**Kick-off: portable hand CPM machine**

A firm that rents therapy equipment to clinics and to patients at home wants a continuous passive motion machine, worn on the forearm. It slowly opens and closes the four fingers after hand surgery, so that they do not stiffen. We plan 500 a year. This project is the left-hand unit.

What it must do:
- Move the four fingers together, from 15° of overstretch to a full fist, on adult hands. Nothing rigid may lie in the palm.
- Complete an opening and closing in as little as 30 s.
- Work against stiff fingers that resist with up to 38 N in all, even if one finger takes the whole of it.
- Run up to eight hours a day, patient after patient.
- With the plug out, yield to the patient's other hand at less than 25 N.
- Put no more than 38 N on any finger if the control stops or its limit core breaks.

Fit and handling:
- At most 850 g worn, and at most 70 mm above the back of the hand.
- Set without tools: 25 mm of forearm length, 25 mm along and 25 mm across the hand to suit the knuckles, and the wrist at least 5° to either side.
- The padding next to the skin comes off by hand for washing between patients.

It plugs into our existing hand control, which has the keys, batteries and motor bridge. The interface is a six-pole push-pull connector, size 0B: 9 V and about 2.5 W for the drive on two cores, a 0 to 5 V force limit on one, and a 5 V position signal on three.

It is used indoors, to IP20 and IEC 60601-1, and must survive a 1 m drop. Rental units get dropped, overtightened and badly packed, and our bench repairs them.

We are a small medical device maker with our own machining, sewing and assembly. Regular suppliers do castings, plastics, extrusions, sheet metal, gears, springs, electronics and finishing.

## Design

## What the fingers ask of the machine

A fingertip does not run on a circle. It spirals in from a straight finger to the palm, so the driven point must come nearer the knuckle as it turns. The worst load is 38 N, either shared by four fingers or all on the index finger.

The palm must stay free, so a bar reaches across the fingertips from one side. An arm beside the little finger carries it. The price is that every joint is loaded from one side.

| Choice | Taken | Alternative, and why it loses |
|---|---|---|
| Path | two links, geared together | one pivot: the bar keeps one radius and cannot follow the spiral |
| Elbow drive | gears from the one motor | second gearmotor: 127 g more on the arm |
| Reduction | planetary head and spur gears | worm: it locks, so an unplugged patient could not push the arm away |
| Motor position | lying across the hand | upright: gearhead and motor are 73 mm long, over the 70 mm limit before any cover |

## One shaft curls two links

The 26-tooth drive shaft turns a double gear of 30 and 12 teeth inside the inner link. The 12-tooth end walks round a fixed 44-tooth sector and swings the link. The 30-tooth end drives the 22-tooth elbow shaft through two idlers.

The link turns 12/44 × 22/30 = 0.2 as far as the elbow, and the opposite way. While the elbow folds 171°, the inner link rises 34° and tightens the spiral. The drive shaft turns 110°.

The inner link is 71.4 mm long, which is the sum of its gear centres. The bar sits in one of six holes, 53 to 80 mm from the elbow, to suit finger length.

## Torque at the shaft

The bends of the bar put the load up to 88 mm from the elbow. The outer link turns 1.24 times as fast as the shaft and the inner link 0.31 times. At worst both motions add: 1.24 × 88 + 0.31 × 71.4 = 131 mm of travel per radian. The need is 38 N × 0.131 m = 5.0 N m.

The gearhead gives 2 N m. Through 13:38 teeth that is 5.8 N m, or 5.5 after losses. The margin for friction in the arm is about a tenth.

At 9°/s the stroke takes 110.5/9 = 12.3 s each way.

All gears outside the gearhead are module 0.7, in case-hardened steel. The elbow sees 38 N × 0.088 m = 3.3 N m, or 430 N at a tooth. That is too much for a toothed belt in the same 5 mm width.

A pin standing in a gap of the output gear stops the shaft 1° beyond either end. An overrun of the motor therefore never loads the gears in the arm.

## A bar held at one end

The bar is 4 mm round, with a section modulus of 6.3 mm³. Shared load acts about 75 mm out: 38 × 75 / 6.3 = 450 MPa. The index finger alone, 112 mm out, gives 680 MPa, and about 740 MPa at the far end of its slide's travel. Soft stainless would stay bent, so the bar is 420 steel, hardened to 48 HRC.

It is fully round where it leaves the holder. The flats that key it begin deeper in, where the bending has fallen. A spring blade drops into a notch and only keeps the bar from pulling out.

The same side load reaches the drive shaft. Its ball and needle bearings stand 20.5 mm apart and see about 38 × 117 / 20.5 = 217 N, before gear forces. The needle bearing alone is rated at 2.75 kN static.

## Carrying the load back to the forearm

The bar can be 0.3 m ahead of the front stud on the forearm: 38 × 0.3 = 11.4 N m. The spine is 13 × 5 mm with a 4.3 mm slot, which leaves 36 mm³ and 314 MPa. 6061 would yield, while 7075 does so near 500 MPa. The mount base reaches back to the wrist in the same alloy, so the thin hand plate carries little bending.

The rail under the housing is twisted by up to 38 × 0.16 = 6.1 N m. Between its dovetail and the bearing plate it is solid, 18 × 7 mm, at about 27 MPa of shear.

## Four settings by hand

- **Forearm length:** the spine slides 32 mm under two knobs.
- **Wrist:** 45 face teeth give 8° steps, and a pin allows one step to either side. Friction alone would creep.
- **Along the hand:** a dovetailed carriage moves 30 mm. Two side knobs drive wedges that lift it tight.
- **Across the hand:** the rail slides 30 mm in the carriage. One screw locks it through a gib.

Wedges and gib are captive, since loose pieces get lost in rental.

## Materials and processes at 500 a year

| Pieces | Material | Process | What it asks of the shape |
|---|---|---|---|
| Forearm shell, hand plate | aluminium 5052 | laser-cut, rolled, powder-coated | cones of constant thickness |
| Cross plate, stud plate, sensor bracket | aluminium 5052 | laser-cut | flat |
| Spine, mount base, bar holder | aluminium 7075 | milled, anodised | cutter radii in corners |
| Carriage, rail, frame, bearing plate, link core, bridge, outer core | aluminium 6061 | milled | related bores in one set-up |
| Gears, shafts, link studs | 16MnCr5 | turned or milled, gears hobbed, hardened, ground | run-out for hob and wheel |
| Housing shells, link covers | ABS | moulded | 1° draft, walls of 1.2 to 1.6 mm |
| Finger slides; clips | acetal; HDPE | moulded | simple two-part tools |
| Finger bar | stainless 420 | bent, milled, hardened, ground | straights between bends |
| Locking blade | spring steel 301 | laser-cut | flat |
| Shoulder bush; wedges, gib | bronze; brass | turned; sawn from bevelled strip | constant section for the strip |
| Wrist dome; bar collar | acetal; aluminium 6061 | turned | round |
| Filter board | FR4 | surface mount | flat |
| Padding, straps | foam, fabric, hook tape | cut, sewn | flat blanks |

Moulds are kept for the covers and the small pieces on the bar. Arm, gearbox, mount and spine are metal.

Bought in: gearmotor, potentiometer, socket, bearings, knobs, rings, eyelets, pins and screws.

## Leads, position and force limit

Six cores end at a socket in the rear wall. No lead crosses a moving joint yet. A potentiometer on the end of the drive shaft reads its angle.

A small board limits the motor current in both directions. The control sets that limit through its own core. If the core breaks, the limit falls to 0.07 A instead of rising, which is still too high for the innermost hole. There is no brake, so the motor holds the arm during pauses.

Near the full fist, the foam on the index finger would meet the palm strap. In the inner holes the control must therefore reverse sooner, so that the therapist need not shorten the stroke. It reads the shaft's angle and asks for the hole, but does not use them for this yet. The angle for each hole has to be worked out with the longer links.

## Building and repairing it

1. The inner link is built as a unit, with timing dots in line.
2. Its shaft goes through the frame. The output gear is pinned on while that side is open.
3. The bearing plate closes the gearbox with motor and pinion. Sensor, rail, board and shells follow.
4. The outer link and holder go on at the elbow.
5. The mount slides onto the rail, then the splint, straps and bar are added.

With the front shell off, all three plugs can be reached from above and the drive can be run. The motor unit comes off the splint forwards, once it is slid to its inner end across the hand and both wedges are drawn back.

## Check against the brief

| Target | Verdict |
|---|---|
| 15° overstretch to full fist | **missed** for the longest fingers: the links give the bar too little travel. They must be longer, worked out on the longest and the shortest adult finger, and need a stronger gearhead and a new check of the arm's gears. **Missed** in the inner holes too: there the control must reverse short of the full fist, to keep the index finger's foam off the palm strap. The new path and the strap's place must leave room for the foam |
| Nothing rigid in the palm | met: only straps |
| Cycle within 30 s | met as drawn: 24.6 s. To be checked with the stronger gearhead, which turns slower at the same 2.5 W: 30 / 24.6 leaves room for 1.22 times the torque |
| 38 N, also on one finger | **missed** as drawn: the control reckons the current for the little finger's lever, 54 mm, so on the ring finger, at 81 mm, it reverses at 38 × 54 / 81 = 25 N. The force must be sensed at the bar instead. To be tested as well: no piece worked out above yields, but the torque needed is 5.0 of 5.5 N m before friction in the arm |
| Eight hours a day | **missed** by the sums: 314 MPa in the spine and, with all the load on the index finger, 680 MPa in the bar and about 150 MPa in the outer link's core are above what they endure without limit. All three need larger sections, worked out for endurance and then tested, and a thicker bar needs its holes more than 5.5 mm apart; that adds weight. The gearmotor's life at this duty has to be asked of its maker |
| Yields below 25 N unplugged | to be tested, with the stronger gearhead too, since a higher reduction is harder to push back; estimate 10 to 18 N as drawn |
| At most 38 N after a control fault | **missed** as drawn, by the sum: the board's lowest limit is 0.07 A. With 5.5 N m at 0.3 A and the shortest lever, 27 mm in the innermost hole, that is 5.5 × 0.07 / 0.3 / 0.027 = 48 N without friction in the arm. The limit must come down to 0.05 A, which allows 34 N. The stronger gearhead and longer links need this sum anew; whether the arm still moves at that limit is to be tested |
| 850 g | to be weighed; my budget was 644 g and the estimate is about 740 g, to which the larger sections, longer links and stronger gearhead will add |
| 70 mm above the hand | met: 61 mm, at the link's head |
| Settings of 25, 25 and 25 mm, and 5° | met: 32, 30 and 30 mm, and 8° |
| Washable padding | met: the liners peel off hook tapes, and the finger foam comes off with its straps; the forearm, palm and thumb straps stay on |
| 9 V, about 2.5 W | open: 9 V × 0.3 A is 2.7 W at full load, and the 0.32 A limit allows 2.9 W for moments; the hand control must be checked for both |
| IP20, IEC 60601-1, 1 m drop | to be tested |
| Overtightening, bad packing | not shown: the lock screw's thread in the aluminium carriage has to be worked out for a strong hand, and the arm tried in its packing |

One point that cannot stay as it is:
- Nothing senses which hole the bar is in. A wrong entry at the control gives a wrong force, and can let the index finger's foam press on the palm strap. The holder must sense the hole as well as the force, and the filter board must hold the force to its limit and the shaft to the angle for that hole. A cap on the current alone would again fall short of 38 N on the ring finger; how the leads cross both arm joints has to be worked out.

A point that is still open:
- The slides lie askew on the sloping bar as the fingers curl. Whether foam and straps take that up without pressing on a healing finger is to be tested; if they do not, the slides need more room to tilt.

The model below has none of these changes yet. It is not released until all of them are in, the longer links too.

design.py (build123d, millimetres) builds the pieces and their assembly, and ends with product, the parts list, where each made piece names the folder of its shop programs. Its other words: bodies: what moves as one, the first standing still; joins: how the copies of a body hold; joints: a tree, each at 0 in the pose drawn; after: joints that move first; holds_by: the pair that keeps a setting, or hand, or load; stops: copies that meet at the end of a range; couples: gears, screws, belts and cables; cables: drawn only; order: each copy with the way it comes from, and how far; show: about six seconds of the product at work; stands: false if it is held, hung or bolted down; mounted: what a wall, door or bench holds; comes_out: pulls right out; bends: pressed aside as the other moves; yearly: how many are made in a year; spec: the ratings, loads, sizes and flows of such a product; turn: leaves its place by turning; drives: what moves each axis; tools: tool points with their payload; unit: two parts of one bought reducer or screw. Part 1 of 4:

FILE: design.py
"""Hand CPM machine: a forearm splint, a motor unit across the back of the hand, and a geared two-link arm that swings a finger bar."""

import math

from build123d import *


# ---- Motor housing. Its origin is the middle of its underside; x to the fingers, y to the arm.
DECK = 128.5  # height of that underside
HOUSING_L, HOUSING_W, HOUSING_H = 130, 50, 34
ROOF_R, SILL_R, END_R = 16.5, 8.5, 8
WALL, DRAFT, LAP, SHUT_OFF, BLEND = 1.6, 1, 0.8, 4, 0.5
BOSS_X, BOSS_W, BOSS_H, BOSS_R, BOSS_ROOT, BOSS_BLEND = 29.5, 14.5, 11, 2.5, 14, 2
LABEL_L, LABEL_ARC, LABEL_T, LABEL_Y = 39, (-1, 52), 0.25, -2
SHELL_SCREWS = [(-43.5, 8.5), (-43.5, 25.5)]  # y, z; from the rear
SHELL_JOINT_X, WELL_D, WELL_WALL = 7, 5.9, 1  # where the bosses of both shells meet, and the wells of the screws
FLOOR_SCREW_X, WALL_SCREW_Z = 11, 13.5  # into the frame, from below and from the rear
SOCKET_AT, SOCKET_PAD = (-53.5, 15), 1.2  # y, z in the rear wall
SOCKET_D, SOCKET_FLATS, SOCKET_FLANGE, SOCKET_L, CUP_R = 9, 8.2, 10, 14, 1.7  # push-pull socket of size 0B, whose panel hole is 9.1 with flats 8.3 apart

# ---- Filter board and wiring. The board lies on two posts of the rail, with its x across the hand
BOARD_AT, BOARD_SIZE, BOARD_T, BOARD_HOLES = (10.7, -10, 7.5), (56, 22), 1.6, [(-22, 7.5), (0, 7.5)]
POLE_PITCH, HEADER_W, HEADER_H, PLUG_OUT = 2, 4.5, 6, 2  # JST PH, top entry
LEAD_D, SENSOR_LEAD_D, LOOP_R = 1, 0.8, 3.5
HEADERS = {"Control": (6, -19.5, 0), "Motor": (2, -4.5, 0), "Sensor": (3, -10, 7)}  # poles and place on the board

# ---- Gears
MODULE, BACKLASH, SHIFT = 0.7, 0.025, 0.3
Z_MOTOR, Z_OUTPUT = 13, 38
Z_DRIVE, Z_WHEEL, Z_WALKER, Z_SECTOR, Z_IDLER, Z_ELBOW = 26, 30, 12, 44, 24, 22
SECTOR_TEETH = 7
WEB_ANGLES, WEB_PCD, WEB_HOLE_D = range(101, 270, 42), 17.6, 3.8
GAP_ENDS, GAP_FLOOR, GAP_CORNER = (-6.5, 7.5), 7, 3.2  # the output gear's gap for the stop pin; its ends in teeth
DOT, DOT_INSET = (1.5, 0.5), 2.8  # a timing dot, and how far it lies inside the pitch circle
SPLINE_D, SPLINE_PILOT, SPLINE_PLAY = 9, 7.5, 0.08  # the double gear's pinion reaches through its wheel with shortened teeth; the play is filled with retaining compound

# ---- Gearbox. Points are (x, z) from the shoulder axis
SHOULDER_X, SHOULDER_Z = 8, 17
SHAFT_D, JOURNAL_D, RUN, TIGHT, LEAD_IN, ROOT_R = 8, 6, 0.04, 0.03, 0.3, 0.6
MOTOR_AT = (-(Z_MOTOR + Z_OUTPUT) * MODULE / 2, 0)
MOTOR_PCD, MOTOR_PILOT, PILOT_L, MOTOR_SHAFT, MOTOR_FLAT, MOTOR_SHAFT_L = 17, 12, 2, 4, 3.5, 14
GEARHEAD_D, GEARHEAD_L, MOTOR_D, MOTOR_L, TAG_R, TAG_L = 22, 44, 19, 29, 3, 3
PLATE_Y, PLATE_T, CHAMBER, FRAME_T, PAD_T = 36.5, 6.5, 15, 4.4, 2.6
FRAME_Y = PLATE_Y + PLATE_T + CHAMBER
FRAME_MIDDLE_Y, FRAME_PLAY, PLATE_PLAY = FRAME_Y + FRAME_T / 2, 0.05, 0.3
SOLE_Z = WALL + 0.25  # frame and plate stand on the rail at this height
PAD_AT, PAD_SIZE = (-3, 0), (26, 18, 7)
BEARING_D, BEARING_W, BEARING_RING, BEARING_RELIEF = 16, 5, 10.6, 13.5  # ball bearing 688
BEARING_SEAT = BEARING_D - TIGHT / 2  # 16 N7
SHAFT_BEARING, IDLER_BEARING, NEEDLE, CUP_WALL = (8, 12, 8), (6, 10, 6), 1.5, 0.5  # needle bearings HK0808 and HK0606
CUP_GRIP, FRAME_BOSS, THRUST = 0.02, (15, 1.2), (14, 0.5)  # the cups' seats are R6
BUSH_D, BUSH_L = 8, 3
FRAME_SCREWS, FRAME_DOWELS = [(-11.5, 12.2), (-26.2, -11.2)], [(-17, 11.6), (-21, -11.4)]
POST_W, POST_THREAD, DOWEL_D, DOWEL_L = 4.8, 6.3, 2.5, 8
ANCHOR_R, ANCHOR_ANGLE, ANCHOR_D, ANCHOR_L = 11.5, 160, 4, 12  # the pin that holds the sector
STOP_R, STOP_ANGLE, STOP_D, STOP_L = 11.6, -2, 4, 26
PIN_GRIP = 0.02  # the seats of the m6 pins are reamed so much under size
SHAFT_END_Y, SET_SCREW_Y, CROSS_PIN_Y, CROSS_PIN_D = 31, 33.7, 47, 2.5
OUTPUT_FACE, OUTPUT_HUB, OUTPUT_COLLAR, END_PLAY = 5, 12, (10, 0.5), 0.1
PINION_FACE, PINION_SHANK_D, PINION_Y, PINION_GAP, PINION_RELIEF = 7, 7.5, 41, 0.3, 4.2
STANDOFF_R, STANDOFF_ANGLE, STANDOFF_L, BRACKET_T, ZEROING = 11.5, 60, 12, 1, 7
BRACKET_OUTLINE, BRACKET_R = [(-6, -8), (3.5, -14.4), (12, -9.3), (12, 9.3), (3.5, 14.4), (-6, 8)], 4
POT_D, POT_L, POT_BUSH, POT_BUSH_L, POT_SHAFT, POT_SHAFT_L, POT_BORE_L = 12.7, 10, 6, 5, 3, 9, 8

# ---- Mount. The rail runs across the hand in the carriage, the carriage along it in the base, both on 60 degree dovetails.
RAIL_X, RAIL_Y, RAIL_TOP, RAIL_FLANGE, RAIL_NECK = -4, (-40, 64.5), 3.2, 21, 18
RAIL_LEDGE, RAIL_SCREW_PITCH, RAIL_POST = 2.1, 10, 5.4
RAIL_BELLIES = [(18, 3.8), (44, 1.6)]  # start and depth: the first clears the side knob in use, the second as the unit is taken off
RAIL_PIN_D, RAIL_PIN_L, RAIL_PIN_OUT = 3, 8, 1.2
RAIL_ROOT = 1  # radius of its steps
TAIL_W, TAIL_H, TAIL_LAND, SLIDE_PLAY = 18, 4.5, 0.8, 0.1
DOVETAIL_CUTTER, TAIL_RUN_OUT = 10, 13  # the tail's flanks end in the cutter's round
GIB_T, GIB_SEAT, GIB_NOTCH, GIB_EAR = 3, 1.4, 4.2, 1.4  # the lock screw presses the gib on the rail's whole flank
CARRIAGE_W, CARRIAGE_NOSE_W, CARRIAGE_REAR, CARRIAGE_HEEL, CARRIAGE_CREST_X = 16, 12, -26, 8, -17
NOSE_FROM, CARRIAGE_POCKET_W, CARRIAGE_POCKETS = (9, 8.5), 6.4, [(-19, 0, 8), (2, 22, 12.3)]  # ends and floor of each pocket
KEEL_W, KEEL_H, KEEL_LAND, BEVEL = 12, 3, 0.8, 2.4
WEDGE_L, WEDGE_Y, WEDGE_H, WEDGE_SEAT = 10, (6.2, 14.5), 4.6, 4.3  # each side knob drives a wedge under the carriage's bevel
WEDGE_PIN, WEDGE_STROKE = (1.5, 4), 2.2  # a pin in the groove of the knob's point draws the wedge back and keeps it
CHEEK_T, CHEEK_H, CHEEK_Y, CHEEK_PLAY, CHEEK_ROOT = 1.5, 2.5, (8.4, 17.8), 0.15, 1.6  # two cheeks guide each wedge, and a hook on one ends its way back
LOCK_Z, LOCK_L, LOCK_THREAD, LOCK_HEAD = -3.2, 25, 10, (9, 4)
SIDEWAYS, LENGTHWISE = (-5, 25), (-15, 15)
GUIDE_X, GUIDE_W, BASE_FLOOR, STEP_WEB, STEP_R = (-29, 23), 24, 1.5, 6, 1
WING_X, BASE_HALF, LUG_L, LUG_W, LUG_H, LUG_EDGE = (-1, 8.5), 42, 12, 9, 9.8, 0.8
NECK_W, NECK_T = 18, 4.3  # the base reaches back over the wrist strap to the spine
CROWN_SCREWS, WING_SCREWS = [(-14, 8.7), (-14, -8.7), (20, 8.7), (20, -8.7)], [(2.5, 35), (2.5, -35)]
KNOB_X, KNOB_H, KNOB_L, KNOB_HEAD, KNOB_NECK = 11, 6.8, 35, (11.5, 6.5), 5.5
KNOB_TIP, KNOB_POINT, KNOB_GROOVE = 2.8, 5, (2, 1.3, 3)  # its thrust point; diameter and both ends of the groove in it

# ---- Inner link. x from the shoulder to the elbow, z outward from its inner face.
LINK_ANGLE, LINK_Y = 43, HOUSING_L / 2 + 0.6
DOUBLE_X = (Z_DRIVE + Z_WHEEL) * MODULE / 2
IDLER_X = [DOUBLE_X + (Z_WHEEL + Z_IDLER) * MODULE / 2 + k * Z_IDLER * MODULE for k in (0, 1)]
LINK_L = IDLER_X[1] + (Z_IDLER + Z_ELBOW) * MODULE / 2
HEAD_R, HEAD_TAIL, ARM_R, ELBOW_R, NECK_R = 16, 14, 13.4, 12.3, 25
COVER_WALL, COVER_EDGE, COVER_PLAY = 1.2, 6, 0.2
CORE_FLOOR, CORE_T, GEAR_GAP, GEAR_FACE, BRIDGE_T, BRIDGE_W, BRIDGE_TAIL_W = 2, 5.5, 0.25, 5, 3, 12, 9
GEAR_Z = CORE_T + GEAR_GAP
BRIDGE_Z = GEAR_Z + GEAR_FACE + GEAR_GAP
LINK_T = BRIDGE_Z + BRIDGE_T + COVER_WALL
SECTOR_Z, SECTOR_T, SECTOR_HUB, SECTOR_ROOM, WALKER_ROOM, FORK = CORE_FLOOR + 0.1, 3.4, 7.5, 17, 7, (13.3, 10)
SLEEVE_D, SLEEVE_L, SLEEVE_FLANGE, AXLE_D = 11, 5.5, (14, 0.5), 4
STUD_D, STUD_FOOT, STUD_SPIGOT, HEAD_STUD_R, HEAD_STUD_BOSS = 6, 1, 1, 20, 5.2
STUD_L = BRIDGE_Z + STUD_SPIGOT - STUD_FOOT
CORE_POCKET_X, CORE_POCKET_SIZE, CORE_POCKET_PITCH, CUP_ROOM = 47, (34, 4.4), 14, 1
COVER_SCREW_X = [9.5, 63]
ELBOW_BUSH_D, ELBOW_BUSH_L, ELBOW_FLANGE, SHIM, SQUARE = 10, 5.5, (15, 1), (14, 1), 6
ELBOW_RANGE = (-96, 75)
SLOT_SPARE = 3  # degrees
LINK_PER_ELBOW = -(Z_WALKER / Z_SECTOR) * (Z_ELBOW / Z_WHEEL)
SHAFT_PER_ELBOW = Z_ELBOW / Z_DRIVE + LINK_PER_ELBOW

# ---- Outer link. x from the elbow to the holder, z inward from its outer face.
OUTER_ANGLE, OUTER_Y = 46, HOUSING_L / 2
OVAL_NEAR, OVAL_FAR, OVAL_PITCH, OVAL_SIDE = 12.5, 15, 33, 110
BODY_T, BODY_EDGE, LID_T, LID_EDGE = 10.5, 4, 3.5, 2.5
BODY_WALL, LID_LIP, LID_PLAY = 1.5, 1.1, 0.15
OUTER_CORE_T, OUTER_HUB_R, OUTER_HUB_T, CORE_RIM = 3.5, 6.7, 8, 4.2
LID_SCREWS = [(17, -1), (35, -5)]
HOLDER_TIP, HOLDER_ANGLE, HOLDER_Z = (91, -2), -7.5, 2
HOLDER_L, HOLDER_W, HOLDER_T, TANG_L = 68, 10.5, 7, 23.5
TANG_SCREWS = [54, 63]  # from the tip
HOLES, HOLE_FIRST, HOLE_PITCH, HOLE_D, HOLE_USED = 6, 11, 5.5, 4.1, 1
HOLE_FLATS, HOLE_MOUTH = 3, 3.4  # each hole is round where the bar's moment peaks, and keys it by two flats in its outer half
PIVOT_X, PIVOT_D, PIVOT_SHOULDER, PIVOT_THREAD, PIVOT_HEAD = 4, 4, 1.1, 4.5, (7, 1.8)  # DIN 923 M3
DISC_SPRING = (8, 4.2, 0.2, 0.45)  # outside, inside, thickness and free height; it holds the blade down on its catch
CATCH_AT, CATCH_D, CATCH_L = (HOLE_FIRST + (HOLES - 1.5) * HOLE_PITCH, 3.4), 2, 6
CATCH_SEAT = CATCH_D + 0.03  # the walls are too thin for a press, so the pin is bonded
CATCH_PROUD = 0.25  # only the pin's dome stands out, so that the blade rides up it at 30 degrees
BLADE_T, BLADE_EDGE, BLADE_TOP, BLADE_L, BLADE_EYE, BLADE_TAB = 0.8, 1, 7.5, 42, 4, 2
BLADE_LIFT, BLADE_SWING = 25, 310  # enough to free the bar; all the way round to its other side

# ---- Finger bar: corners from the middle of its seat in the holder's inner face, and their radii
BAR_D, BAR_OVER, BAR_END, COLLAR, COLLAR_LIP = 4, 3.2, 0.5, (6, 5), 0.6
NOTCH_W, NOTCH_PLAY = 1.2, 0.1  # the blade can ride over its catch while its edge is in the notch
BAR_FLATS, BAR_FLATS_FROM, BAR_FLATS_ROOT = HOLE_FLATS - RUN, 1.7, 2  # the flats run out in that radius, a third of the way into the holder
COLLAR_BORE = BAR_D + 0.05
BAR_CORNERS = [(0, -15, 0), (9, -13, 22), (-7, -15, 41), (-25, -17, 35), (-15, -21, 16), (-10, -41, -8), (-13, -62, -19), (-17, -88, -20), (-26, -111, -11), (-41, -135, 20)]
BAR_RADII = [6, 16, 8, 8, 10, 20, 20, 20, 20]
SLIDE_L, SLIDE_W, SLIDE_BASE_W, SLOT_L, SLOT_W, SLIDE_DRAFT = 26, 10, 12, 21, 4.4, 0.6
SLIDE_TOP, SLIDE_WEB, SLIDE_SOLE, SLIDE_STEP, TAPE_SLOT = 4.2, 3.7, 6.5, 3, 1.5
# Little to index finger: leg of the bar, share of that leg, shift along the slot, and the way the finger's end joint points
SLIDES = [(5, 0.42, -1, (0.15, 0.05, -1)), (7, 0.1, -6, (0.25, -0.2, -1)), (8, 0.07, 0.5, (0.25, -0.2, -1)), (9, 0.03, 0, (0.25, -0.2, -1))]
SLIDE_TRAVELS = [(-4, 9), (0, 6), (0, 6), (0, 20)]  # along their legs of the bar
CLIPS = [(4, 0.45), (9, 0.72)]
CLIP_D, CLIP_T, CLIP_GAP, CLIP_TAB, CLIP_BORE = 7, 3, 3, (5, 3), 3.55
CLIP_GROOVE = (3.6, CLIP_T + 0.2)  # the end clip sits in it
WRAP_R, WRAP_T, WRAP_SHIFT = 8.5, 2, 2
WRAP_BLANK, WRAP_CORNER = [(19, 0), (19, 6), (9, 15), (9, 19), (-11, 19), (-11, 14), (-19, 7), (-19, 0)], 2
TAPE_W, TAPE_T, TAPE_ENDS = 10, 1, (-125, 100)  # the ends lap by 37 mm as drawn, and by 19 round a finger of 19 mm

# ---- Splint. x along its crown to the fingers, z out of the back of the hand.
SPLINT_AT, SPLINT_PITCH = (0, -2, -19), 12
FOREARM, HAND = (270, -6, 0.8), (-170, 15, 3.5)  # cones: x of the apex, half angle, splay of the flat crown
SHELL_T, HAND_T, FOAM_T, CUSHION_T = 1, 0.8, 4, 2
HOOK_SIZE, FOREARM_HOOKS, HAND_HOOKS = (30, 10, 1), [(-160, 0), (-130, 80), (-130, -80)], [45, -40]  # hook tapes under the liners, at x and roll
# Half of each flat blank, as (x, girth) with the radii of its corners
SHELL_BLANK = [(-76, 0), (-77, 22), (-84, 50), (-96, 92), (-146, 106), (-176, 96), (-181, 50), (-183, 22), (-183, 0)], [60, 100, 14, 60, 18, 200, 300]
LINER_BLANK = [(-68, 0), (-69, 24), (-76, 52), (-90, 99), (-146, 116), (-182, 106), (-189, 50), (-190, 22), (-190, 0)], [60, 100, 18, 60, 22, 200, 300]
HAND_BLANK = [(69, 0), (69, 19), (42, 37), (-20, 35), (-46, 37), (-58, 47), (-72, 34), (-64, 14), (-64, 0)], [30, 42, 100, 14, 7, 8, 24]
PAD_BLANK = [(76, 0), (76, 23), (45, 46), (-5, 45), (-30, 62), (-60, 58), (-75, 38), (-66, 14), (-66, 0)], [36, 48, 30, 20, 16, 12, 24]
SPINE_X, SPINE_W, SPINE_T, SPINE_SLOT = -166, 13, 5, (-156, -103)
SPINE_KNOBS, SPINE_KNOB, SPINE_KNOB_NECK, SPINE_KNOB_THREAD = [-124, -103], (14, 4), 3.5, 6.5
STUD_SEAT, STUD_HOLE, STUD_LENGTHS, STUD_PLATE = 4, 4.3, (12, 18), (45, 12, 1.5)  # M4 self-clinching studs in plain, sharp holes
WRIST_X, WRIST_SWING, DOME_D, DOME_TOP, DOME_H, DOME_RIM = -79, 8, 28, 13, 3.5, 0.8
SERRATION_R, SERRATION_MESH, SERRATION_RELIEF = (10, 14.5), 0.5, (21, 1)  # face teeth lock the wrist, one to each step of its swing
WRIST_STOP_R, WRIST_LIFT = 7, 0.8
CROSS_T = 1.5
CROSS_OUTLINE = [(25, 2), (17, 45), (-11, 53.5), (-32, 44), (-20, 20), (-20, -12), (-11, -42), (-8, -68), (9, -86), (15, -81), (11, -65), (14, -57), (17.5, -60), (38, -50.5)]
CROSS_WINDOWS = [((3, 0), (25, 20)), ((-9, 23), (12, 16))]  # middle and size of each; they lie under the mount and the housing
CROSS_RADII = [80, 4, 3, 3, 20, 20, 20, 8, 1.5, 1.5, 6, 1.2, 1.5, 1.5]
STRAP_X, STRAP_W, STRAP_T, STRAP_END, PILE = [-156, -103], 25, 1.5, 16, 0.6
TAIL_ROLL, LOOSE_TAILS = 95, [32, 36]  # where a strap's end leaves the far side, and how much of it stands free
EYELET_ANGLE, FAR_EYELET, EYELET_ARC = [28, 29], 45, 12  # round the splint; from an eyelet to its ring
RING_WIRE, RING_SPAN = 3, 10
TAB_W, TAB_T, TAB_R, TAB_L = 22, STRAP_T / 2, 45, 13
EYELET_HOLE, EYELET_RIM, EYELET_PUNCH = 8, 14, 8.6
WRIST_STRAP_X, WRIST_STRAP_W, WRIST_STRAP_T = -57, 15, 1.5
WRIST_STRAP = [(28, 20), (37.5, 3), (31, -6), (12, 3), (-12, 3), (-47, -13), (-51, -38), (-49, -59), (-39, -58), (-42, -34), (-24, -56), (37, -56), (37, -22), (32, -11)]  # y, z
WRIST_STRAP_RADII = [5, 8, 16, 30, 14, 30, 4, 3.5, 3, 14, 26, 10]
PALM_W, PALM_T, PALM_SLOT, PALM_HEADING, PALM_SPAN, PALM_DROP = 18, 1.5, (24, -48), 115, 100, 35
THUMB_W, THUMB_SLOT, THUMB_HEADING, THUMB_RUN = 16, (4, -70), 47, 36
STRAP_SLOT, STRAP_EYE, PALM_EDGES, PALM_BENDS = 3, 20, (-8, 7), (12, 14)

# ---- Screws. Machine screws in metal go in with medium thread locker; gears, needle bearings and the bronze bush are greased.
PITCH = {2: 0.4, 2.5: 0.45, 3: 0.5, 4: 0.7}  # ISO metric coarse
CLEAR = {2: 2.4, 2.2: 2.5, 2.5: 2.9, 2.9: 3.2, 3: 3.4, 4: 4.5}
SUNK = 2.24  # head of ISO 10642, in diameters
TAPPING_BOSS = {2.2: (4.4, 1.8), 2.9: (5.4, 2.4)}  # outside and core hole

UP = (Align.CENTER, Align.CENTER, Align.MIN)
DOWN = (Align.CENTER, Align.CENTER, Align.MAX)
STANDING = (Align.CENTER, Align.MIN)
FLIP, UPRIGHT = Rot(180, 0, 0), Rot(90, 0, 0)


# ======== Shared features


def polar(radius, angle):
    return radius * math.cos(math.radians(angle)), radius * math.sin(math.radians(angle))


def tan(angle):
    return math.tan(math.radians(angle))


def middle(a, b):
    return tuple((p + q) / 2 for p, q in zip(a, b))


def rounded_path(corners, radii, closed=False):
    """Straights and arcs along a row of corners, with one radius for each corner that has two legs."""
    points = [Vector(c) for c in corners]
    points = [points[-1], *points, points[0]] if closed else points
    arcs = []
    for before, corner, after, radius in zip(points, points[1:], points[2:], radii):
        a, b = (before - corner).normalized(), (after - corner).normalized()
        half = math.radians(a.get_angle(b)) / 2
        crest = corner + (a + b).normalized() * (radius / math.sin(half) - radius)
        arcs.append((corner + a * (radius / math.tan(half)), crest, corner + b * (radius / math.tan(half))))
    edges, at = [], arcs[-1][2] if closed else points[0]
    for arc in arcs:
        edges += [Edge.make_line(at, arc[0]), Edge.make_three_point_arc(*arc)]
        at = arc[2]
    return edges if closed else [*edges, Edge.make_line(at, points[-1])]


def belt_path(start, wheels, end):
    """Arcs and straights round (centre, radius) wheels, anticlockwise where the radius is positive, from one heading to another."""
    headings = [start]
    for (a, ra), (b, rb) in zip(wheels, wheels[1:]):
        span = Vector(b) - Vector(a)
        headings.append(math.degrees(math.atan2(span.Y, span.X) - math.asin((rb - ra) / span.length)))
    edges = []
    for (centre, radius), first, last in zip(wheels, headings, [*headings[1:], end]):
        turn = (last - first) % math.copysign(360, radius)
        arc = Edge.make_three_point_arc(*(Vector(centre) + Vector(polar(radius, first - 90 + turn * u)) for u in (0, 0.5, 1)))
        edges += [Edge.make_line(edges[-1] @ 1, arc @ 0), arc] if edges else [arc]
    return edges


def face_up(edges):
    face = Face(Wire(edges))
    return face if face.normal_at().Z > 0 else -face


def strip(path, thickness):
    """The outline of a strip of that thickness along a path in the XY plane, with square ends."""
    left, right = [], []
    for edge in path:
        for side, edges in ((1, left), (-1, right)):
            points = [edge @ u + Vector(0, 0, side * thickness / 2).cross(edge % u) for u in (0, 0.5, 1)]
            edges.append(Edge.make_line(points[0], points[2]) if edge.geom_type == GeomType.LINE else Edge.make_three_point_arc(*points))
    return face_up([*left, *right, Edge.make_line(left[0] @ 0, right[0] @ 0), Edge.make_line(left[-1] @ 1, right[-1] @ 1)])


def band(path, thickness, width):
    with BuildPart() as strap:
        extrude(strip(path, thickness), amount=width / 2, both=True)
    return strap.part


def teeth(count, shift=0, backlash=BACKLASH):
    """Outline of a 20 degree involute spur gear, with a tooth on +x."""
    pitch = count * MODULE / 2
    base, tip, root = pitch * math.cos(math.radians(20)), pitch + (1 + shift) * MODULE, pitch - (1.25 - shift) * MODULE
    involute = lambda r: math.sqrt((r / base) ** 2 - 1) - math.acos(base / r)
    thick = MODULE * (math.pi / 2 + 2 * shift * tan(20)) - backlash
    half = lambda r: math.degrees(thick / 2 / pitch + involute(pitch) - involute(max(r, base)))
    foot, edges = max(base, root), []
    for k in range(count):
        at, step = k * 360 / count, 360 / count
        for side in (-1, 1):
            edges.append(Edge.make_three_point_arc(*(polar(r, at + side * half(r)) for r in (foot, (foot + tip) / 2, tip))))
            if foot > root:
                edges.append(Edge.make_line(polar(root, at + side * half(root)), polar(foot, at + side * half(root))))
        edges.append(Edge.make_three_point_arc(*(polar(tip, at + side * half(tip)) for side in (-1, 0, 1))))
        edges.append(Edge.make_three_point_arc(*(polar(root, at + a) for a in (half(root), step / 2, step - half(root)))))
    return face_up(edges)


def meshed(phase, driver, follower, heading=0):
    """The angle at which a gear meshes with a driver that stands at that phase; heading is the way from the driver to it."""
    return heading + 180 + 180 / follower - (phase - heading) * driver / follower


def bore(diameter, depth, lead_in=0.0):
    """A flat-bottomed hole down from the present locations."""
    Cylinder(diameter / 2, depth, align=DOWN, mode=Mode.SUBTRACT)
    if lead_in:
        Cone(diameter / 2, diameter / 2 + lead_in, lead_in, align=DOWN, mode=Mode.SUBTRACT)


def tapped(size, depth):
    """A blind thread, with the drilled hole two pitches deeper."""
    bore(size, depth)
    bore(size - PITCH[size], depth + 2 * PITCH[size])


def countersunk(size, depth):
    bore(CLEAR[size], depth, (SUNK * size - CLEAR[size]) / 2)


def from_below(z, points):
    return Locations(*(Pos(x, y, z) * FLIP for x, y in points))


def from_above(z, points):
    return Locations(*((x, y, z) for x, y in points))


def turned(profile):
    """Adds the solid of revolution of (radius, z) corners."""
    revolve(Plane.XZ * face_up(Wire.make_polygon(profile).edges()), axis=Axis.Z)


def round_root(radius, z):
    """Fillets the foot of a shoulder."""
    fillet([e for e in edges().filter_by(GeomType.CIRCLE) if abs(e.radius - radius) + abs(e.arc_center.Z - z) < 1e-3], ROOT_R)


def dovetail(width, height, land=0):
    """Corners of a 60 degree dovetail that is widest at its foot, y = 0."""
    neck = width / 2 - (height - land) * tan(30)
    half = [(width / 2, 0), *([(width / 2, land)] if land else []), (neck, height)]
    return [*half, *((-x, y) for x, y in reversed(half))]


def dovetail_groove(width, land):
    """Width at the floor of the groove that such a dovetail slides in."""
    return width + 2 * land * tan(30) + 2 * SLIDE_PLAY


def vee(start, end):
    """The groove that a 90 degree cutter leaves under z = 0 on its way along x, from one (x, depth) to another, where it stops."""
    section = lambda x, depth, side: Face(Wire.make_polygon([(x, 0, -depth), (x, depth, 0), (x, side * depth, 0)]))
    with BuildPart() as groove:
        loft([section(*start, -1), section(*end, -1)])
        revolve(section(*end, 0), Axis((end[0], 0, 0), (0, 0, start[0] - end[0])), 180)
    return groove.part


def timing_dot(count, z, angle):
    """With the arm as drawn, the dots of sector, drive shaft, double gear and elbow shaft lie on the inner link's middle line."""
    with Locations((*dot_place(count, angle), z)):
        bore(*DOT)


def dot_place(count, angle):
    return polar(count * MODULE / 2 - DOT_INSET, angle)


# ======== Splint


def cone_axis(cone):
    apex, angle, _ = cone
    return Axis((apex, 0, 0), (1, 0, -tan(angle)))


def cone_radius(cone, x):
    return (x - cone[0]) * tan(cone[1])


def cone_place(cone, roll):
    """Carries the crown to the flank of the splint that is rolled so far toward -y."""
    apex, angle, splay = cone
    swing = Rot(0, 0, -splay * math.copysign(1, angle) * math.copysign(1, roll))
    return Pos(apex, 0, 0) * swing * Location((0, 0, 0), cone_axis(cone).direction, roll) * Pos(-apex, 0, 0)


def cone_plane(cone, x, roll, height=0):
    """Tangent plane of the splint at x along the crown; its x runs along the arm."""
    return Plane(cone_place(cone, roll) * Pos(x, 0, height))


def wrapped(cone, x, girth, height):
    """Where the point (x, girth) of a flat blank lies on the splint's -y side."""
    apex, angle, splay = cone
    reach, fan = math.hypot(x - apex, girth), math.degrees(math.atan(girth / abs(x - apex)))
    if fan <= splay:
        return Vector(x, -girth, height)
    return cone_plane(cone, apex + math.copysign(reach, angle), (fan - splay) / abs(math.sin(math.radians(angle))), height).origin


def curled(skins, blank, onto, view, thickness):
    """The sheet under half a curved skin and its mirror image. onto lays half the flat blank on the skin, and view faces it."""
    flatten = lambda p: view.from_local_coords(tuple(view.to_local_coords(onto(p.X, max(p.Y, 0))))[:2])
    rim = [Edge.make_spline([flatten(edge @ (k / 8)) for k in range(9)]) for edge in blank]
    ends = [rim[-1] @ 1, rim[-1] @ 1 + view.y_dir, rim[0] @ 0 + view.y_dir, rim[0] @ 0]
    prism = Solid.extrude(Face(Wire([*rim, *Wire.make_polygon(ends, close=False).edges()])), view.z_dir * -100)
    halves = [face for skin in skins for face in (skin & prism).faces()]
    skin = Shell([*halves, *(face.mirror(Plane.XZ) for face in halves)])
    crest = skin.faces().sort_by(Axis.Z)[-1]
    return Solid.thicken(skin, -math.copysign(thickness, crest.normal_at().Z))


def cuff(cone, blank, height, thickness):
    """A sheet with a flat crown and flanks that are rolled to the cone, its outside at that height."""
    along = [x for x, _ in blank[0]]
    crown = Edge.make_line((min(along) - 30, 0, height), (max(along) + 30, 0, height))
    flank = Face.revolve(crown, 170, cone_axis(cone)).moved(cone_place(cone, 0))
    seam = crown.moved(cone_place(cone, 0))
    flat = Face(Wire.make_polygon([crown @ 0, crown @ 1, seam @ 1, seam @ 0]))
    view = cone_plane(cone, 0, 80 if cone == FOREARM else 50, height + 5)
    return curled([flat, flank], rounded_path(*blank), lambda x, girth: wrapped(cone, x, girth, height), view, thickness)


def roll_of(x, arc):
    return math.degrees(arc / cone_radius(FOREARM, x))


def eyelet_planes(height=0):
    """The two near eyelets, then the two far ones."""
    return [cone_plane(FOREARM, x, roll, height) for x, roll in zip(STRAP_X * 2, [*EYELET_ANGLE, -FAR_EYELET, -FAR_EYELET])]


def make_forearm_shell():
    with BuildPart() as shell:
        add(cuff(FOREARM, SHELL_BLANK, 0, SHELL_T))
        with Locations(*eyelet_planes(1)):
            bore(EYELET_PUNCH, 4)
        with from_above(0, [(x, 0) for x in SPINE_KNOBS]):
            bore(STUD_HOLE, SHELL_T)
    return shell.part


def make_stud_plate():
    """It lies under the shell, so that the knobs clamp the shell between it and the spine"""
    length, width, thickness = STUD_PLATE
    with BuildPart() as plate:
        with BuildSketch():
            with Locations((sum(SPINE_KNOBS) / 2, 0)):
                RectangleRounded(length, width, 4)
            with Locations(*((x, 0) for x in SPINE_KNOBS)):
                Circle(STUD_SEAT / 2, mode=Mode.SUBTRACT)
        extrude(amount=thickness)
    return plate.part


def make_hook_tape():
    with BuildPart() as tape:
        with BuildSketch():
            RectangleRounded(*HOOK_SIZE[:2], 2)
        extrude(amount=HOOK_SIZE[2])
    return tape.part


def make_forearm_liner():
    with BuildPart() as liner:
        add(cuff(FOREARM, LINER_BLANK, -SHELL_T, FOAM_T))
    return liner.part


def make_hand_plate():
    with BuildPart() as plate:
        add(cuff(HAND, HAND_BLANK, 0, HAND_T))
        with from_above(0, CROWN_SCREWS):
            bore(CLEAR[2.5], HAND_T + 1)
    return plate.part


def make_hand_cushion():
    with BuildPart() as cushion:
        add(cuff(HAND, HAND_BLANK, -HAND_T, CUSHION_T))
        with from_above(-HAND_T, CROWN_SCREWS):
            bore(2 * CLEAR[2.5], CUSHION_T + 1)  # room for the screws' heads
    return cushion.part


def make_hand_liner():
    with BuildPart() as liner:
        add(cuff(HAND, PAD_BLANK, -HAND_T - CUSHION_T, FOAM_T))
    return liner.part


SERRATIONS = 360 // WRIST_SWING
SERRATION_PATH = [(r, SERRATION_MESH / 2 + r * tan(WRIST_SWING / 4)) for r in SERRATION_R]  # radius and depth at both ends of a groove
WRIST_STOP = (WRIST_X - WRIST_STOP_R, 0)
WRIST_STOP_HOLE = DOWEL_D + round(2 * WRIST_STOP_R * tan(WRIST_SWING), 1)


def serrate(place):
    """Cuts a Hirth ring and its relief down from that place."""
    with Locations(place):
        bore(*SERRATION_RELIEF)
        with PolarLocations(0, SERRATIONS):
            add(vee(*SERRATION_PATH), mode=Mode.SUBTRACT)


def spine_outline():
    with BuildSketch() as outline:
        with Locations(((SPINE_X + WRIST_X) / 2, 0)):
            RectangleRounded(WRIST_X - SPINE_X, SPINE_W, 4)
        with Locations((WRIST_X, 0)):
            Circle(DOME_D / 2)
        fillet([v for v in outline.vertices() if abs(abs(v.Y) - SPINE_W / 2) < 1e-3 and WRIST_X - DOME_D / 2 < v.X], 6)
        SlotCenterPoint((sum(SPINE_SLOT) / 2, 0), (SPINE_SLOT[1], 0), STUD_HOLE, mode=Mode.SUBTRACT)
    return outline.sketch


def make_spine():
    with BuildPart() as spine:
        extrude(spine_outline(), amount=SPINE_T)
        serrate(Pos(WRIST_X, 0, SPINE_T))
        with from_above(SPINE_T, [(WRIST_X, 0)]):
            bore(STUD_SEAT, SPINE_T)
        with from_above(SPINE_T, [WRIST_STOP]):
            bore(DOWEL_D - PIN_GRIP, SPINE_T)
    return spine.part


def make_wrist_dome():
    with BuildPart() as dome:
        turned([(CLEAR[4] / 2, 0), (DOME_D / 2, 0), (DOME_D / 2, DOME_RIM), (DOME_TOP / 2, DOME_H), (CLEAR[4] / 2, DOME_H)])
    return dome.part


def strap_slots():
    """Middle, heading of the strap and its width, for both ends of the palm strap and for the thumb strap."""
    far = tuple(a + b for a, b in zip(PALM_SLOT, polar(PALM_SPAN, PALM_HEADING)))
    return [(PALM_SLOT, PALM_HEADING, PALM_W), (far, PALM_HEADING, PALM_W), (THUMB_SLOT, THUMB_HEADING, THUMB_W)]


def make_cross_plate():
    with BuildPart() as plate:
        with BuildSketch():
            add(face_up(rounded_path(CROSS_OUTLINE, CROSS_RADII, closed=True)))
            for at, heading, width in strap_slots():
                with Locations(at):
                    RectangleRounded(STRAP_SLOT, width + 1, 0.6, rotation=heading, mode=Mode.SUBTRACT)
            for at, size in CROSS_WINDOWS:
                with Locations(at):
                    RectangleRounded(*size, 4, mode=Mode.SUBTRACT)
            with Locations(*CROWN_SCREWS, *WING_SCREWS):
                Circle(CLEAR[2.5] / 2, mode=Mode.SUBTRACT)
        extrude(amount=CROSS_T)
    return plate.part


RING_HEIGHTS = [TAB_T + RING_WIRE / 2 + 0.06, 2 * STRAP_T + 0.06]  # of the bar that the tab holds, and of the bar that the strap goes round


def ring_rolls(k):
    first = EYELET_ANGLE[k] + roll_of(STRAP_X[k], EYELET_ARC)
    return first, first + math.degrees(RING_SPAN / (cone_radius(FOREARM, STRAP_X[k]) + sum(RING_HEIGHTS) / 2))


def ring_plane(k):
    tab, strap = (cone_plane(FOREARM, STRAP_X[k], roll, height) for roll, height in zip(ring_rolls(k), RING_HEIGHTS))
    along = tab.x_dir + strap.x_dir
    normal = along.cross(tab.origin - strap.origin)
    return Plane((tab.origin + strap.origin) / 2, x_dir=along, z_dir=normal)


def strap_line(k, x):
    """Middle line of a forearm strap at x, with the crown on +y: from the far eyelet under the arm, round the ring and back."""
    skin, flat = cone_radius(FOREARM, x) * math.cos(math.radians(FOREARM[1])), (FOREARM[0] - x) * tan(FOREARM[2])
    near, far, low, high = Vector(flat, 0), Vector(-flat, 0), skin + STRAP_T / 2, skin + 1.5 * STRAP_T + PILE
    ring = near + Vector(polar(skin + RING_HEIGHTS[1], 90 - ring_rolls(k)[1] - roll_of(x, STRAP_T - RING_WIRE / 2)))
    end = roll_of(STRAP_X[k], STRAP_END)
    path = belt_path(180 + FAR_EYELET - end, [(far, low), (near, low), (ring, -1.5 * STRAP_T), (near, -high), (far, -high)], TAIL_ROLL)
    return [*path, Edge.make_line(path[-1] @ 1, path[-1] @ 1 + (path[-1] % 1) * LOOSE_TAILS[k])]


def strap_edges(k):
    """The plane and the middle line of each edge of a forearm strap."""
    axis = cone_axis(FOREARM)
    plane = lambda x: Plane(axis.position + axis.direction * ((x - FOREARM[0]) * math.cos(math.radians(FOREARM[1]))), x_dir=(0, -1, 0), z_dir=-axis.direction)
    return [(plane(x), strap_line(k, x)) for x in (STRAP_X[k] - STRAP_W / 2, STRAP_X[k] + STRAP_W / 2)]


def forearm_strap(k):
    with BuildPart() as strap:
        loft([plane * strip(line, STRAP_T) for plane, line in strap_edges(k)], ruled=True)
        with Locations(eyelet_planes(STRAP_T + 1)[2 + k]):
            bore(EYELET_PUNCH, STRAP_T + 3)
    return strap.part


def make_rear_strap():
    return forearm_strap(0)


def make_front_strap():
    return forearm_strap(1)


def tab_path():
    """Webbing doubled round a ring: the eyelet stands on the y axis, the ring toward +x."""
    centre, bend = Vector(0, -TAB_R), (RING_WIRE + TAB_T) / 2
    at = lambda arc, height: centre + Vector(polar(TAB_R + height, 90 - math.degrees(arc / TAB_R)))
    upper, end = 1.5 * TAB_T + 0.05, math.degrees(TAB_L / TAB_R)
    wheels = [(centre, -TAB_R - TAB_T / 2), (at(EYELET_ARC, RING_HEIGHTS[0]), bend), (at(EYELET_RIM / 2 + 0.5, upper + bend + 0.03), -bend), (centre, TAB_R + upper)]
    return belt_path(end, wheels, 180 + end)


def make_ring_tab():
    with BuildPart() as tab:
        add(band(tab_path(), TAB_T, TAB_W))
        with Locations(Plane((0, 4, 0), z_dir=(0, 1, 0))):
            bore(EYELET_PUNCH, 6)
    return tab.part


def wrist_path():
    return rounded_path(WRIST_STRAP, WRIST_STRAP_RADII)


def make_wrist_strap():
    return band(wrist_path(), WRIST_STRAP_T, WRIST_STRAP_W)


EYE_RADII = [4, 2.3, 2.3, 2.5]


def strap_eye(edge):
    """Corners of a strap's end that comes up through a slot at x = 0, over the plate's edge at that x, and closes on itself."""
    side, top = math.copysign(1, edge), CROSS_T + PALM_T / 2
    outside = edge + side * (PALM_T / 2 + 1)
    inside = outside - side * (PALM_T + 0.1)
    return [(inside, -STRAP_EYE), (inside, -STRAP_EYE / 2), (0, -top), (0, top), (outside, top)]


PALM_HOOK_Z = PALM_T / 2 - PALM_DROP


def palm_hook(k):
    """The middle of the hook tape on that end of the palm strap, along the strap from its slot."""
    return strap_eye(PALM_EDGES[k])[0][0] - math.copysign(PALM_BENDS[k] + HOOK_SIZE[0] / 2, PALM_EDGES[k])


def palm_end(k):
    """An end runs on under the palm and hooks onto the strap, which can so be let out for a hand 15 mm thicker"""
    (inside, _), *eye = strap_eye(PALM_EDGES[k])
    tail, tip = PALM_HOOK_Z + HOOK_SIZE[2] + PALM_T / 2, palm_hook(k) - math.copysign(HOOK_SIZE[0] / 2 + 1, PALM_EDGES[k])
    corners = [(tip, tail), (inside, tail), *eye, (eye[-1][0], -PALM_DROP)]
    return [(k * PALM_SPAN + x, z) for x, z in corners], [PALM_BENDS[k] - 1, *EYE_RADII, PALM_BENDS[k]]


def palm_path():
    (near, near_radii), (far, far_radii) = palm_end(0), palm_end(1)
    return rounded_path([*near, *reversed(far)], [*near_radii, *reversed(far_radii)])


def make_palm_strap():
    return band(palm_path(), PALM_T, PALM_W)


def thumb_path():
    eye, low = strap_eye(-7), -PALM_DROP - PALM_T
    return rounded_path([*eye, (eye[-1][0], -STRAP_EYE - 3), (THUMB_RUN / 3, low), (THUMB_RUN, low)], [*EYE_RADII, 6, 12])


def make_thumb_strap():
    return band(thumb_path(), PALM_T, THUMB_W)


# ======== Mount

BASE_TOP, BASE_STOP = BASE_FLOOR + KEEL_H, CARRIAGE_REAR + LENGTHWISE[0]
NECK_Z = SPINE_T - SERRATION_MESH - CROSS_T
NECK_TOP = NECK_Z + NECK_T
GROOVE_W = dovetail_groove(KEEL_W, KEEL_LAND)


def base_outline():
    """Guide, two wings with their lugs, and the neck that ends in the round head of the wrist."""
    nose, inner, side = KNOB_X + LUG_W / 2, BASE_HALF - LUG_L, GUIDE_W / 2
    wing = [(WING_X[1], side), (WING_X[1], inner), (nose, inner), (nose, BASE_HALF), (WING_X[0], BASE_HALF), (WING_X[0], side)]
    half = [(GUIDE_X[1], side), *wing, (BASE_STOP - STEP_WEB, side), (WRIST_X + DOME_D / 2 + 5, NECK_W / 2), (WRIST_X, NECK_W / 2)]
    radii = [1, 3.2, 3.2, 2, 2, 3, 6, 20, 20, 1]
    with BuildSketch() as outline:
        add(face_up(rounded_path([*half, *((x, -y) for x, y in reversed(half))], [*radii, *reversed(radii)], closed=True)))
        with Locations((WRIST_X, 0)):
            Circle(DOME_D / 2)
        fillet([v for v in outline.vertices() if abs(abs(v.Y) - NECK_W / 2) < 1e-3 and v.X < WRIST_X + DOME_D / 2], 4)
    return outline.sketch


def base_side():
    """From the side: the guide stands on the cross plate, and the neck is a step higher."""
    rear, front, foot = WRIST_X - DOME_D, 2 * GUIDE_X[1], BASE_STOP - STEP_WEB
    with BuildSketch() as side:
        Polygon((front, 0), (front, BASE_TOP), (BASE_STOP, BASE_TOP), (BASE_STOP, NECK_TOP), (rear, NECK_TOP), (rear, NECK_Z), (foot, NECK_Z), (foot, 0), align=None)
        fillet([v for v in side.vertices() if (v.X, v.Y) in ((BASE_STOP, BASE_TOP), (foot, NECK_Z))], STEP_R)
    return side.sketch


def run_out():
    """Room for the keel, and for the dovetail cutter, behind the guide."""
    with BuildSketch() as room:
        with Locations((GUIDE_X[0], 0)):
            RectangleRounded(GUIDE_X[0] - BASE_STOP + 0.5, GROOVE_W, 3.2, align=(Align.MAX, Align.CENTER))
    return room.sketch


def cheeks():
    rear, front, (inner, end) = KNOB_X - WEDGE_L / 2 - CHEEK_PLAY, KNOB_X + WEDGE_L / 2 + CHEEK_PLAY, CHEEK_Y
    hook = [(rear, inner), (rear, end), (WING_X[1], end), (WING_X[1], end + CHEEK_T), (rear - CHEEK_T, end + CHEEK_T), (rear - CHEEK_T, inner)]
    with BuildSketch() as guide:
        add(face_up(rounded_path(hook, [0.5, CHEEK_ROOT, 0.5, 0.5, 2, 0.5], closed=True)))
        with Locations((front, inner)):
            RectangleRounded(CHEEK_T, GUIDE_W / 2 - inner, 0.5, align=Align.MIN)
        mirror(about=Plane.XZ)
    return guide.sketch


def make_mount_base():
    with BuildPart() as lug:
        with BuildSketch():
            RectangleRounded(LUG_W, LUG_L, 2)
        extrude(amount=LUG_H)
        chamfer(lug.edges().group_by(Axis.Z)[-1], LUG_EDGE)
    with BuildPart() as base:
        extrude(base_outline(), amount=NECK_TOP)
        extrude(Plane.XZ * base_side(), amount=BASE_HALF, both=True, mode=Mode.INTERSECT)
        with Locations(*((KNOB_X, side * (BASE_HALF - LUG_L / 2)) for side in (1, -1))):
            add(lug.part)
        extrude(Pos(0, 0, BASE_TOP) * cheeks(), amount=CHEEK_H, dir=(0, 0, 1))
        extrude(Pos(0, 0, BASE_FLOOR) * run_out(), amount=NECK_TOP, mode=Mode.SUBTRACT)
        with BuildSketch(Plane.YZ.offset(GUIDE_X[1])):
            with Locations((0, BASE_FLOOR)):
                Polygon(*dovetail(GROOVE_W, KEEL_H), align=None)
        extrude(amount=GUIDE_X[0] - GUIDE_X[1] - GROOVE_W / 2, mode=Mode.SUBTRACT)
        with from_above(BASE_TOP, CROWN_SCREWS + WING_SCREWS):
            bore(2.5, BASE_TOP)
        with Locations(*(Plane((KNOB_X, side * BASE_HALF, KNOB_H), z_dir=(0, side, 0)) for side in (1, -1))):
            bore(4, LUG_L)
        serrate(Pos(WRIST_X, 0, NECK_Z) * FLIP * Rot(0, 0, WRIST_SWING / 2))
        with from_above(NECK_TOP, [(WRIST_X, 0)]):
            bore(STUD_HOLE, NECK_T)
        with from_above(NECK_TOP, [WRIST_STOP]):
            bore(WRIST_STOP_HOLE, NECK_T)  # the spine's stop pin stands in it
    return base.part


SLOPE = Pos(0, 0, SPLINT_AT[2]) * Rot(0, SPLINT_PITCH, 0) * Pos(0, 0, CROSS_T)  # the base's underside, as seen from the carriage
GIB_X = RAIL_X + TAIL_W / 2 + GIB_SEAT  # where the lock screw bears
LOCK_DEPTH = BOSS_X - GIB_X + 1.5
KEEL_Z = BASE_FLOOR + SLIDE_PLAY / 2
KEEL_TOP = KEEL_Z + KEEL_H + SLIDE_PLAY
BEVEL_END = KNOB_X - WEDGE_L / 2 - LENGTHWISE[1]
RAIL_GROOVE_X, RAIL_GROOVE_W = RAIL_X + GIB_T / 2, dovetail_groove(TAIL_W, TAIL_LAND) + GIB_T

def carriage_side():
    """From the side: level on top, sloping below, with a lead-in at both ends of the keel."""
    sloped = lambda x, z: tuple((SLOPE * Pos(x, 0, z)).position)[::2]
    toe, heel = KEEL_TOP - KEEL_Z, BASE_TOP + STEP_R
    nose = (BOSS_X - sloped(0, KEEL_TOP)[0]) / math.cos(math.radians(SPLINT_PITCH))
    under = [(CARRIAGE_REAR, CARRIAGE_HEEL), (CARRIAGE_REAR, heel), (CARRIAGE_REAR + heel - KEEL_Z, KEEL_Z), (nose - toe, KEEL_Z), (nose, KEEL_TOP)]
    return face_up(Wire.make_polygon([(BOSS_X, -SLIDE_PLAY), (CARRIAGE_CREST_X, -SLIDE_PLAY), *(sloped(*corner) for corner in under)]).edges())


def nose_relief():
    """From the side: the part of each flank that is set back to the nose's width."""
    with BuildSketch() as relief:
        with Locations(Pos(*tuple((SLOPE * Pos(NOSE_FROM[0], 0, NOSE_FROM[1])).position)[::2]) * Rot(0, 0, -SPLINT_PITCH)):
            RectangleRounded(2 * BOSS_X, 2 * BOSS_X, 3.2, align=Align.MIN)
    return relief.sketch


def make_carriage():
    slope, length = Plane(SLOPE), 2 * BOSS_X
    with BuildPart() as carriage:
        with BuildSketch(Plane(slope.origin, x_dir=slope.y_dir, z_dir=slope.x_dir)):
            with Locations((0, KEEL_Z)):
                Polygon(*dovetail(KEEL_W, KEEL_H + SLIDE_PLAY, KEEL_LAND), align=None)
            with Locations((0, KEEL_TOP)):
                Rectangle(CARRIAGE_W, length, align=STANDING)
        extrude(amount=length, both=True)
        extrude(Plane.XZ * carriage_side(), amount=CARRIAGE_W, both=True, mode=Mode.INTERSECT)
        with BuildSketch(Plane.XZ):
            with Locations((RAIL_GROOVE_X, -TAIL_H - SLIDE_PLAY / 2)):
                Polygon(*dovetail(RAIL_GROOVE_W, TAIL_H), align=None)
        extrude(amount=CARRIAGE_W, both=True, mode=Mode.SUBTRACT)
        for side in (1, -1):
            extrude(Plane.XZ.offset(side * CARRIAGE_NOSE_W / 2) * nose_relief(), amount=side * CARRIAGE_W, mode=Mode.SUBTRACT)
            # The wedge lifts the keel into its dovetail by this bevel, whose closed end is the forward stop
            with Locations(SLOPE * Pos(0, side * CARRIAGE_W / 2, KEEL_TOP) * Rot(-90 * side, 0, 0)):
                add(vee((length, BEVEL), (BEVEL_END, BEVEL)), mode=Mode.SUBTRACT)
        for rear, front, floor in CARRIAGE_POCKETS:
            with BuildSketch(slope):
                with Locations(((rear + front) / 2, 0)):
                    SlotOverall(front - rear, CARRIAGE_POCKET_W)
            extrude(amount=floor, mode=Mode.SUBTRACT)
        with Locations(Plane((BOSS_X, 0, LOCK_Z), z_dir=(1, 0, 0))):
            tapped(4, LOCK_DEPTH)
            bore(4.2, LOCK_L - LOCK_THREAD)
    return carriage.part


def wedge_section():
    """As (y, z) of the base."""
    (nose, back), top, foot = WEDGE_Y, BASE_TOP + WEDGE_H, CARRIAGE_W / 2 - BEVEL - KEEL_TOP
    return [(nose, BASE_TOP), (back, BASE_TOP), (back, top), (top + foot, top), (nose, nose - foot)]


WEDGE_PIN_AT = ((KNOB_GROOVE[0] + WEDGE_PIN[0] + SLIDE_PLAY) / 2, WEDGE_Y[1] - WEDGE_SEAT + sum(KNOB_GROOVE[1:]) / 2, BASE_TOP + WEDGE_H)


def make_wedge():
    with BuildPart() as wedge:
        with BuildSketch(Plane.YZ):
            Polygon(*wedge_section(), align=None)
        extrude(amount=WEDGE_L / 2, both=True)
        with Locations(Plane((0, WEDGE_Y[1], KNOB_H), z_dir=(0, 1, 0))):
            bore(KNOB_TIP + SLIDE_PLAY, WEDGE_SEAT)
        with Locations(WEDGE_PIN_AT):
            bore(WEDGE_PIN[0], WEDGE_H)
    return wedge.part


GIB_H, GIB_SPAN = TAIL_H - 2 * SLIDE_PLAY, CARRIAGE_W + 2 * SLIDE_PLAY
GIB_BACK = Pos(GIB_T, 0, TAIL_LAND) * Rot(0, 60, 0)  # the face that lies under the carriage's lip


def gib_section():
    """As (x, z) from the front edge of the rail's foot."""
    return [(TAIL_LAND * tan(30), 0), (GIB_T, 0), (GIB_T, GIB_H), ((TAIL_LAND - GIB_H) * tan(30), GIB_H)]


def make_gib():
    """An ear at each end reaches round the carriage, so that it stays in as long as the rail does"""
    with BuildPart() as gib:
        with BuildSketch(Plane.XZ):
            Polygon(*gib_section(), align=None)
        extrude(amount=GIB_SPAN / 2 + GIB_EAR, both=True)
        with Locations(GIB_BACK):
            Box(4 * GIB_H, GIB_SPAN, GIB_T, align=UP, mode=Mode.SUBTRACT)
        with Locations((GIB_SEAT, 0, 0)):  # a square seat for the lock screw's tip
            Box(GIB_T, GIB_NOTCH, 2 * TAIL_H, align=(Align.MIN, Align.CENTER, Align.CENTER), mode=Mode.SUBTRACT)
    return gib.part


TAIL_NECK = 2 * dovetail(TAIL_W, TAIL_H, TAIL_LAND)[2][0]
RAIL_SCREW_X = [RAIL_X + side * RAIL_SCREW_PITCH / 2 for side in (1, -1)]
RAIL_SCREWS = [[(x, y) for x in RAIL_SCREW_X] for y in (PLATE_Y + PLATE_T / 2, FRAME_MIDDLE_Y)]  # one pair in each belly
RAIL_PINS = [(RAIL_X, SPLINT_AT[1] + side * (CARRIAGE_W + RAIL_PIN_D) / 2 - end) for side, end in zip((1, -1), SIDEWAYS)]
BOARD_SCREWS, BOARD_THREAD = [(BOARD_AT[0] - y, BOARD_AT[1] + x) for x, y in BOARD_HOLES], 5.1
RAIL_STEP_Y = PLATE_Y - RAIL_ROOT


def rail_steps():
    """From the front: what is milled away under the bellies, and over the seat of plate and frame."""
    with BuildSketch() as steps:
        with Locations(*((start, -depth) for start, depth in RAIL_BELLIES)):
            RectangleRounded(HOUSING_L, TAIL_H, RAIL_ROOT, align=(Align.MIN, Align.MAX))
        with Locations((RAIL_STEP_Y, SOLE_Z)):
            RectangleRounded(HOUSING_L, TAIL_H, RAIL_ROOT, align=Align.MIN)
    return steps.sketch


def make_rail():
    with BuildPart() as rail:
        with BuildSketch(Plane.XZ.offset(-RAIL_Y[0])):
            with Locations((RAIL_X, RAIL_LEDGE)):
                Rectangle(RAIL_FLANGE, RAIL_TOP - RAIL_LEDGE, align=STANDING)
            with Locations((RAIL_X, -TAIL_H)):
                Rectangle(RAIL_NECK, TAIL_H + RAIL_LEDGE, align=STANDING)
        extrude(amount=RAIL_Y[0] - RAIL_Y[1])
        extrude(Plane.YZ * rail_steps(), amount=RAIL_FLANGE, both=True, mode=Mode.SUBTRACT)
        with BuildSketch():
            with Locations((RAIL_X, RAIL_Y[0])), GridLocations(TAIL_NECK + DOVETAIL_CUTTER, 0, 2, 1):
                SlotCenterPoint((0, 0), (0, TAIL_RUN_OUT - RAIL_Y[0]), DOVETAIL_CUTTER)
        extrude(amount=-TAIL_H, taper=30, mode=Mode.SUBTRACT)
        with from_above(RAIL_TOP, BOARD_SCREWS):
            Cylinder(RAIL_POST / 2, BOARD_AT[2] - RAIL_TOP, align=UP)
        with from_above(BOARD_AT[2], BOARD_SCREWS):
            tapped(2.5, BOARD_THREAD)
        for (_, depth), screws in zip(RAIL_BELLIES, RAIL_SCREWS):
            with from_below(-depth, screws):
                countersunk(2.5, depth + SOLE_Z)
        with from_below(-TAIL_H, RAIL_PINS):
            bore(RAIL_PIN_D - PIN_GRIP, TAIL_H + RAIL_TOP, LEAD_IN)
    return rail.part


# ======== Housing


def housing_half(side, inset=0):
    """The solid front (1) or rear (-1) half of the housing, so far inside its skin."""
    depth, end, low, high = HOUSING_W / 2 - inset, HOUSING_L / 2 - inset, inset, HOUSING_H - inset
    slope = depth * tan(DRAFT)
    with BuildPart() as half:
        with BuildSketch(Plane.XZ):
            corners = [(0, low), (side * depth, low + slope), (side * depth, high - slope), (0, high)]
            add(face_up([*rounded_path(corners, [SILL_R - inset, ROOF_R - inset]), Edge.make_line(corners[-1], corners[0])]))
        extrude(amount=end, both=True)
        with BuildSketch():
            Polygon((0, -end), (side * depth, slope - end), (side * depth, end - slope), (0, end), align=None)
        extrude(amount=HOUSING_H, both=True, mode=Mode.INTERSECT)
        end_edges = lambda k: [e for e in half.faces().sort_by(Axis.Y)[k].edges() if abs(e.center().X) > 0.1]
        fillet(end_edges(0), END_R - inset)
        if not inset:
            fillet(end_edges(-1), 0.8)
    return half.part


def front_boss(inset=0):
    with BuildPart() as boss:
        with BuildSketch(Plane.YZ.offset(BOSS_ROOT)):
            with Locations((0, BOSS_H / 2 + 0.5)):
                RectangleRounded(BOSS_W - 2 * inset, BOSS_H - 2 * inset, BOSS_R - inset)
        extrude(amount=BOSS_X - BOSS_ROOT - inset, taper=DRAFT)
        if not inset:
            fillet(boss.faces().sort_by(Axis.X)[-1].edges(), 1.2)
    return boss.part


def front_skin():
    """The solid front half, with the boss blended into it."""
    with BuildPart() as skin:
        add(housing_half(1))
        add(front_boss())
        fillet(skin.edges(Select.NEW), BOSS_BLEND)
    return skin.part


def lap(inset, depth):
    """The housing's section so far inside its skin, from the parting toward the rear."""
    with BuildPart() as rim:
        extrude(housing_half(1, inset).faces().sort_by(Axis.X)[0], amount=depth)
    return rim.part


def notch(centre, length, width, corner=0, lean=SHUT_OFF):
    """Outline of an opening across the seam, x = 0, with a little play; its sides lean out toward the seam."""
    rear, front, side = centre - length / 2 - 0.25, centre + length / 2 + 0.25, width / 2 + 0.25
    sides = [(rear + corner, side), (0, side + (max(front, -rear) - corner) * tan(lean)), (front - corner, side)]
    half = [(rear, side - corner), *sides, (front, side - corner)] if corner else sides
    return face_up(Wire.make_polygon([*((x, -y) for x, y in half), *reversed(half)]).edges())


def shell_openings():
    """The slot for the rail, which runs out through the end wall, and the window for the frame's pad."""
    end = HOUSING_L / 2 + 1
    slot, window = notch(RAIL_X, RAIL_NECK, end - RAIL_Y[0]), notch(SHOULDER_X + PAD_AT[0], *PAD_SIZE[:2], 0.6 * PAD_SIZE[2])
    with BuildPart() as openings:
        extrude(Pos(0, (RAIL_Y[0] + end) / 2, -1) * slot, amount=WALL + 3)
        extrude(UPRIGHT * notch(RAIL_X, RAIL_NECK + 1, 2 * SOLE_Z, lean=SHUT_OFF - 1), amount=end, both=True, mode=Mode.INTERSECT)
        extrude(Pos(0, end, SHOULDER_Z + PAD_AT[1]) * UPRIGHT * window, amount=WALL + 2)
    return openings.part
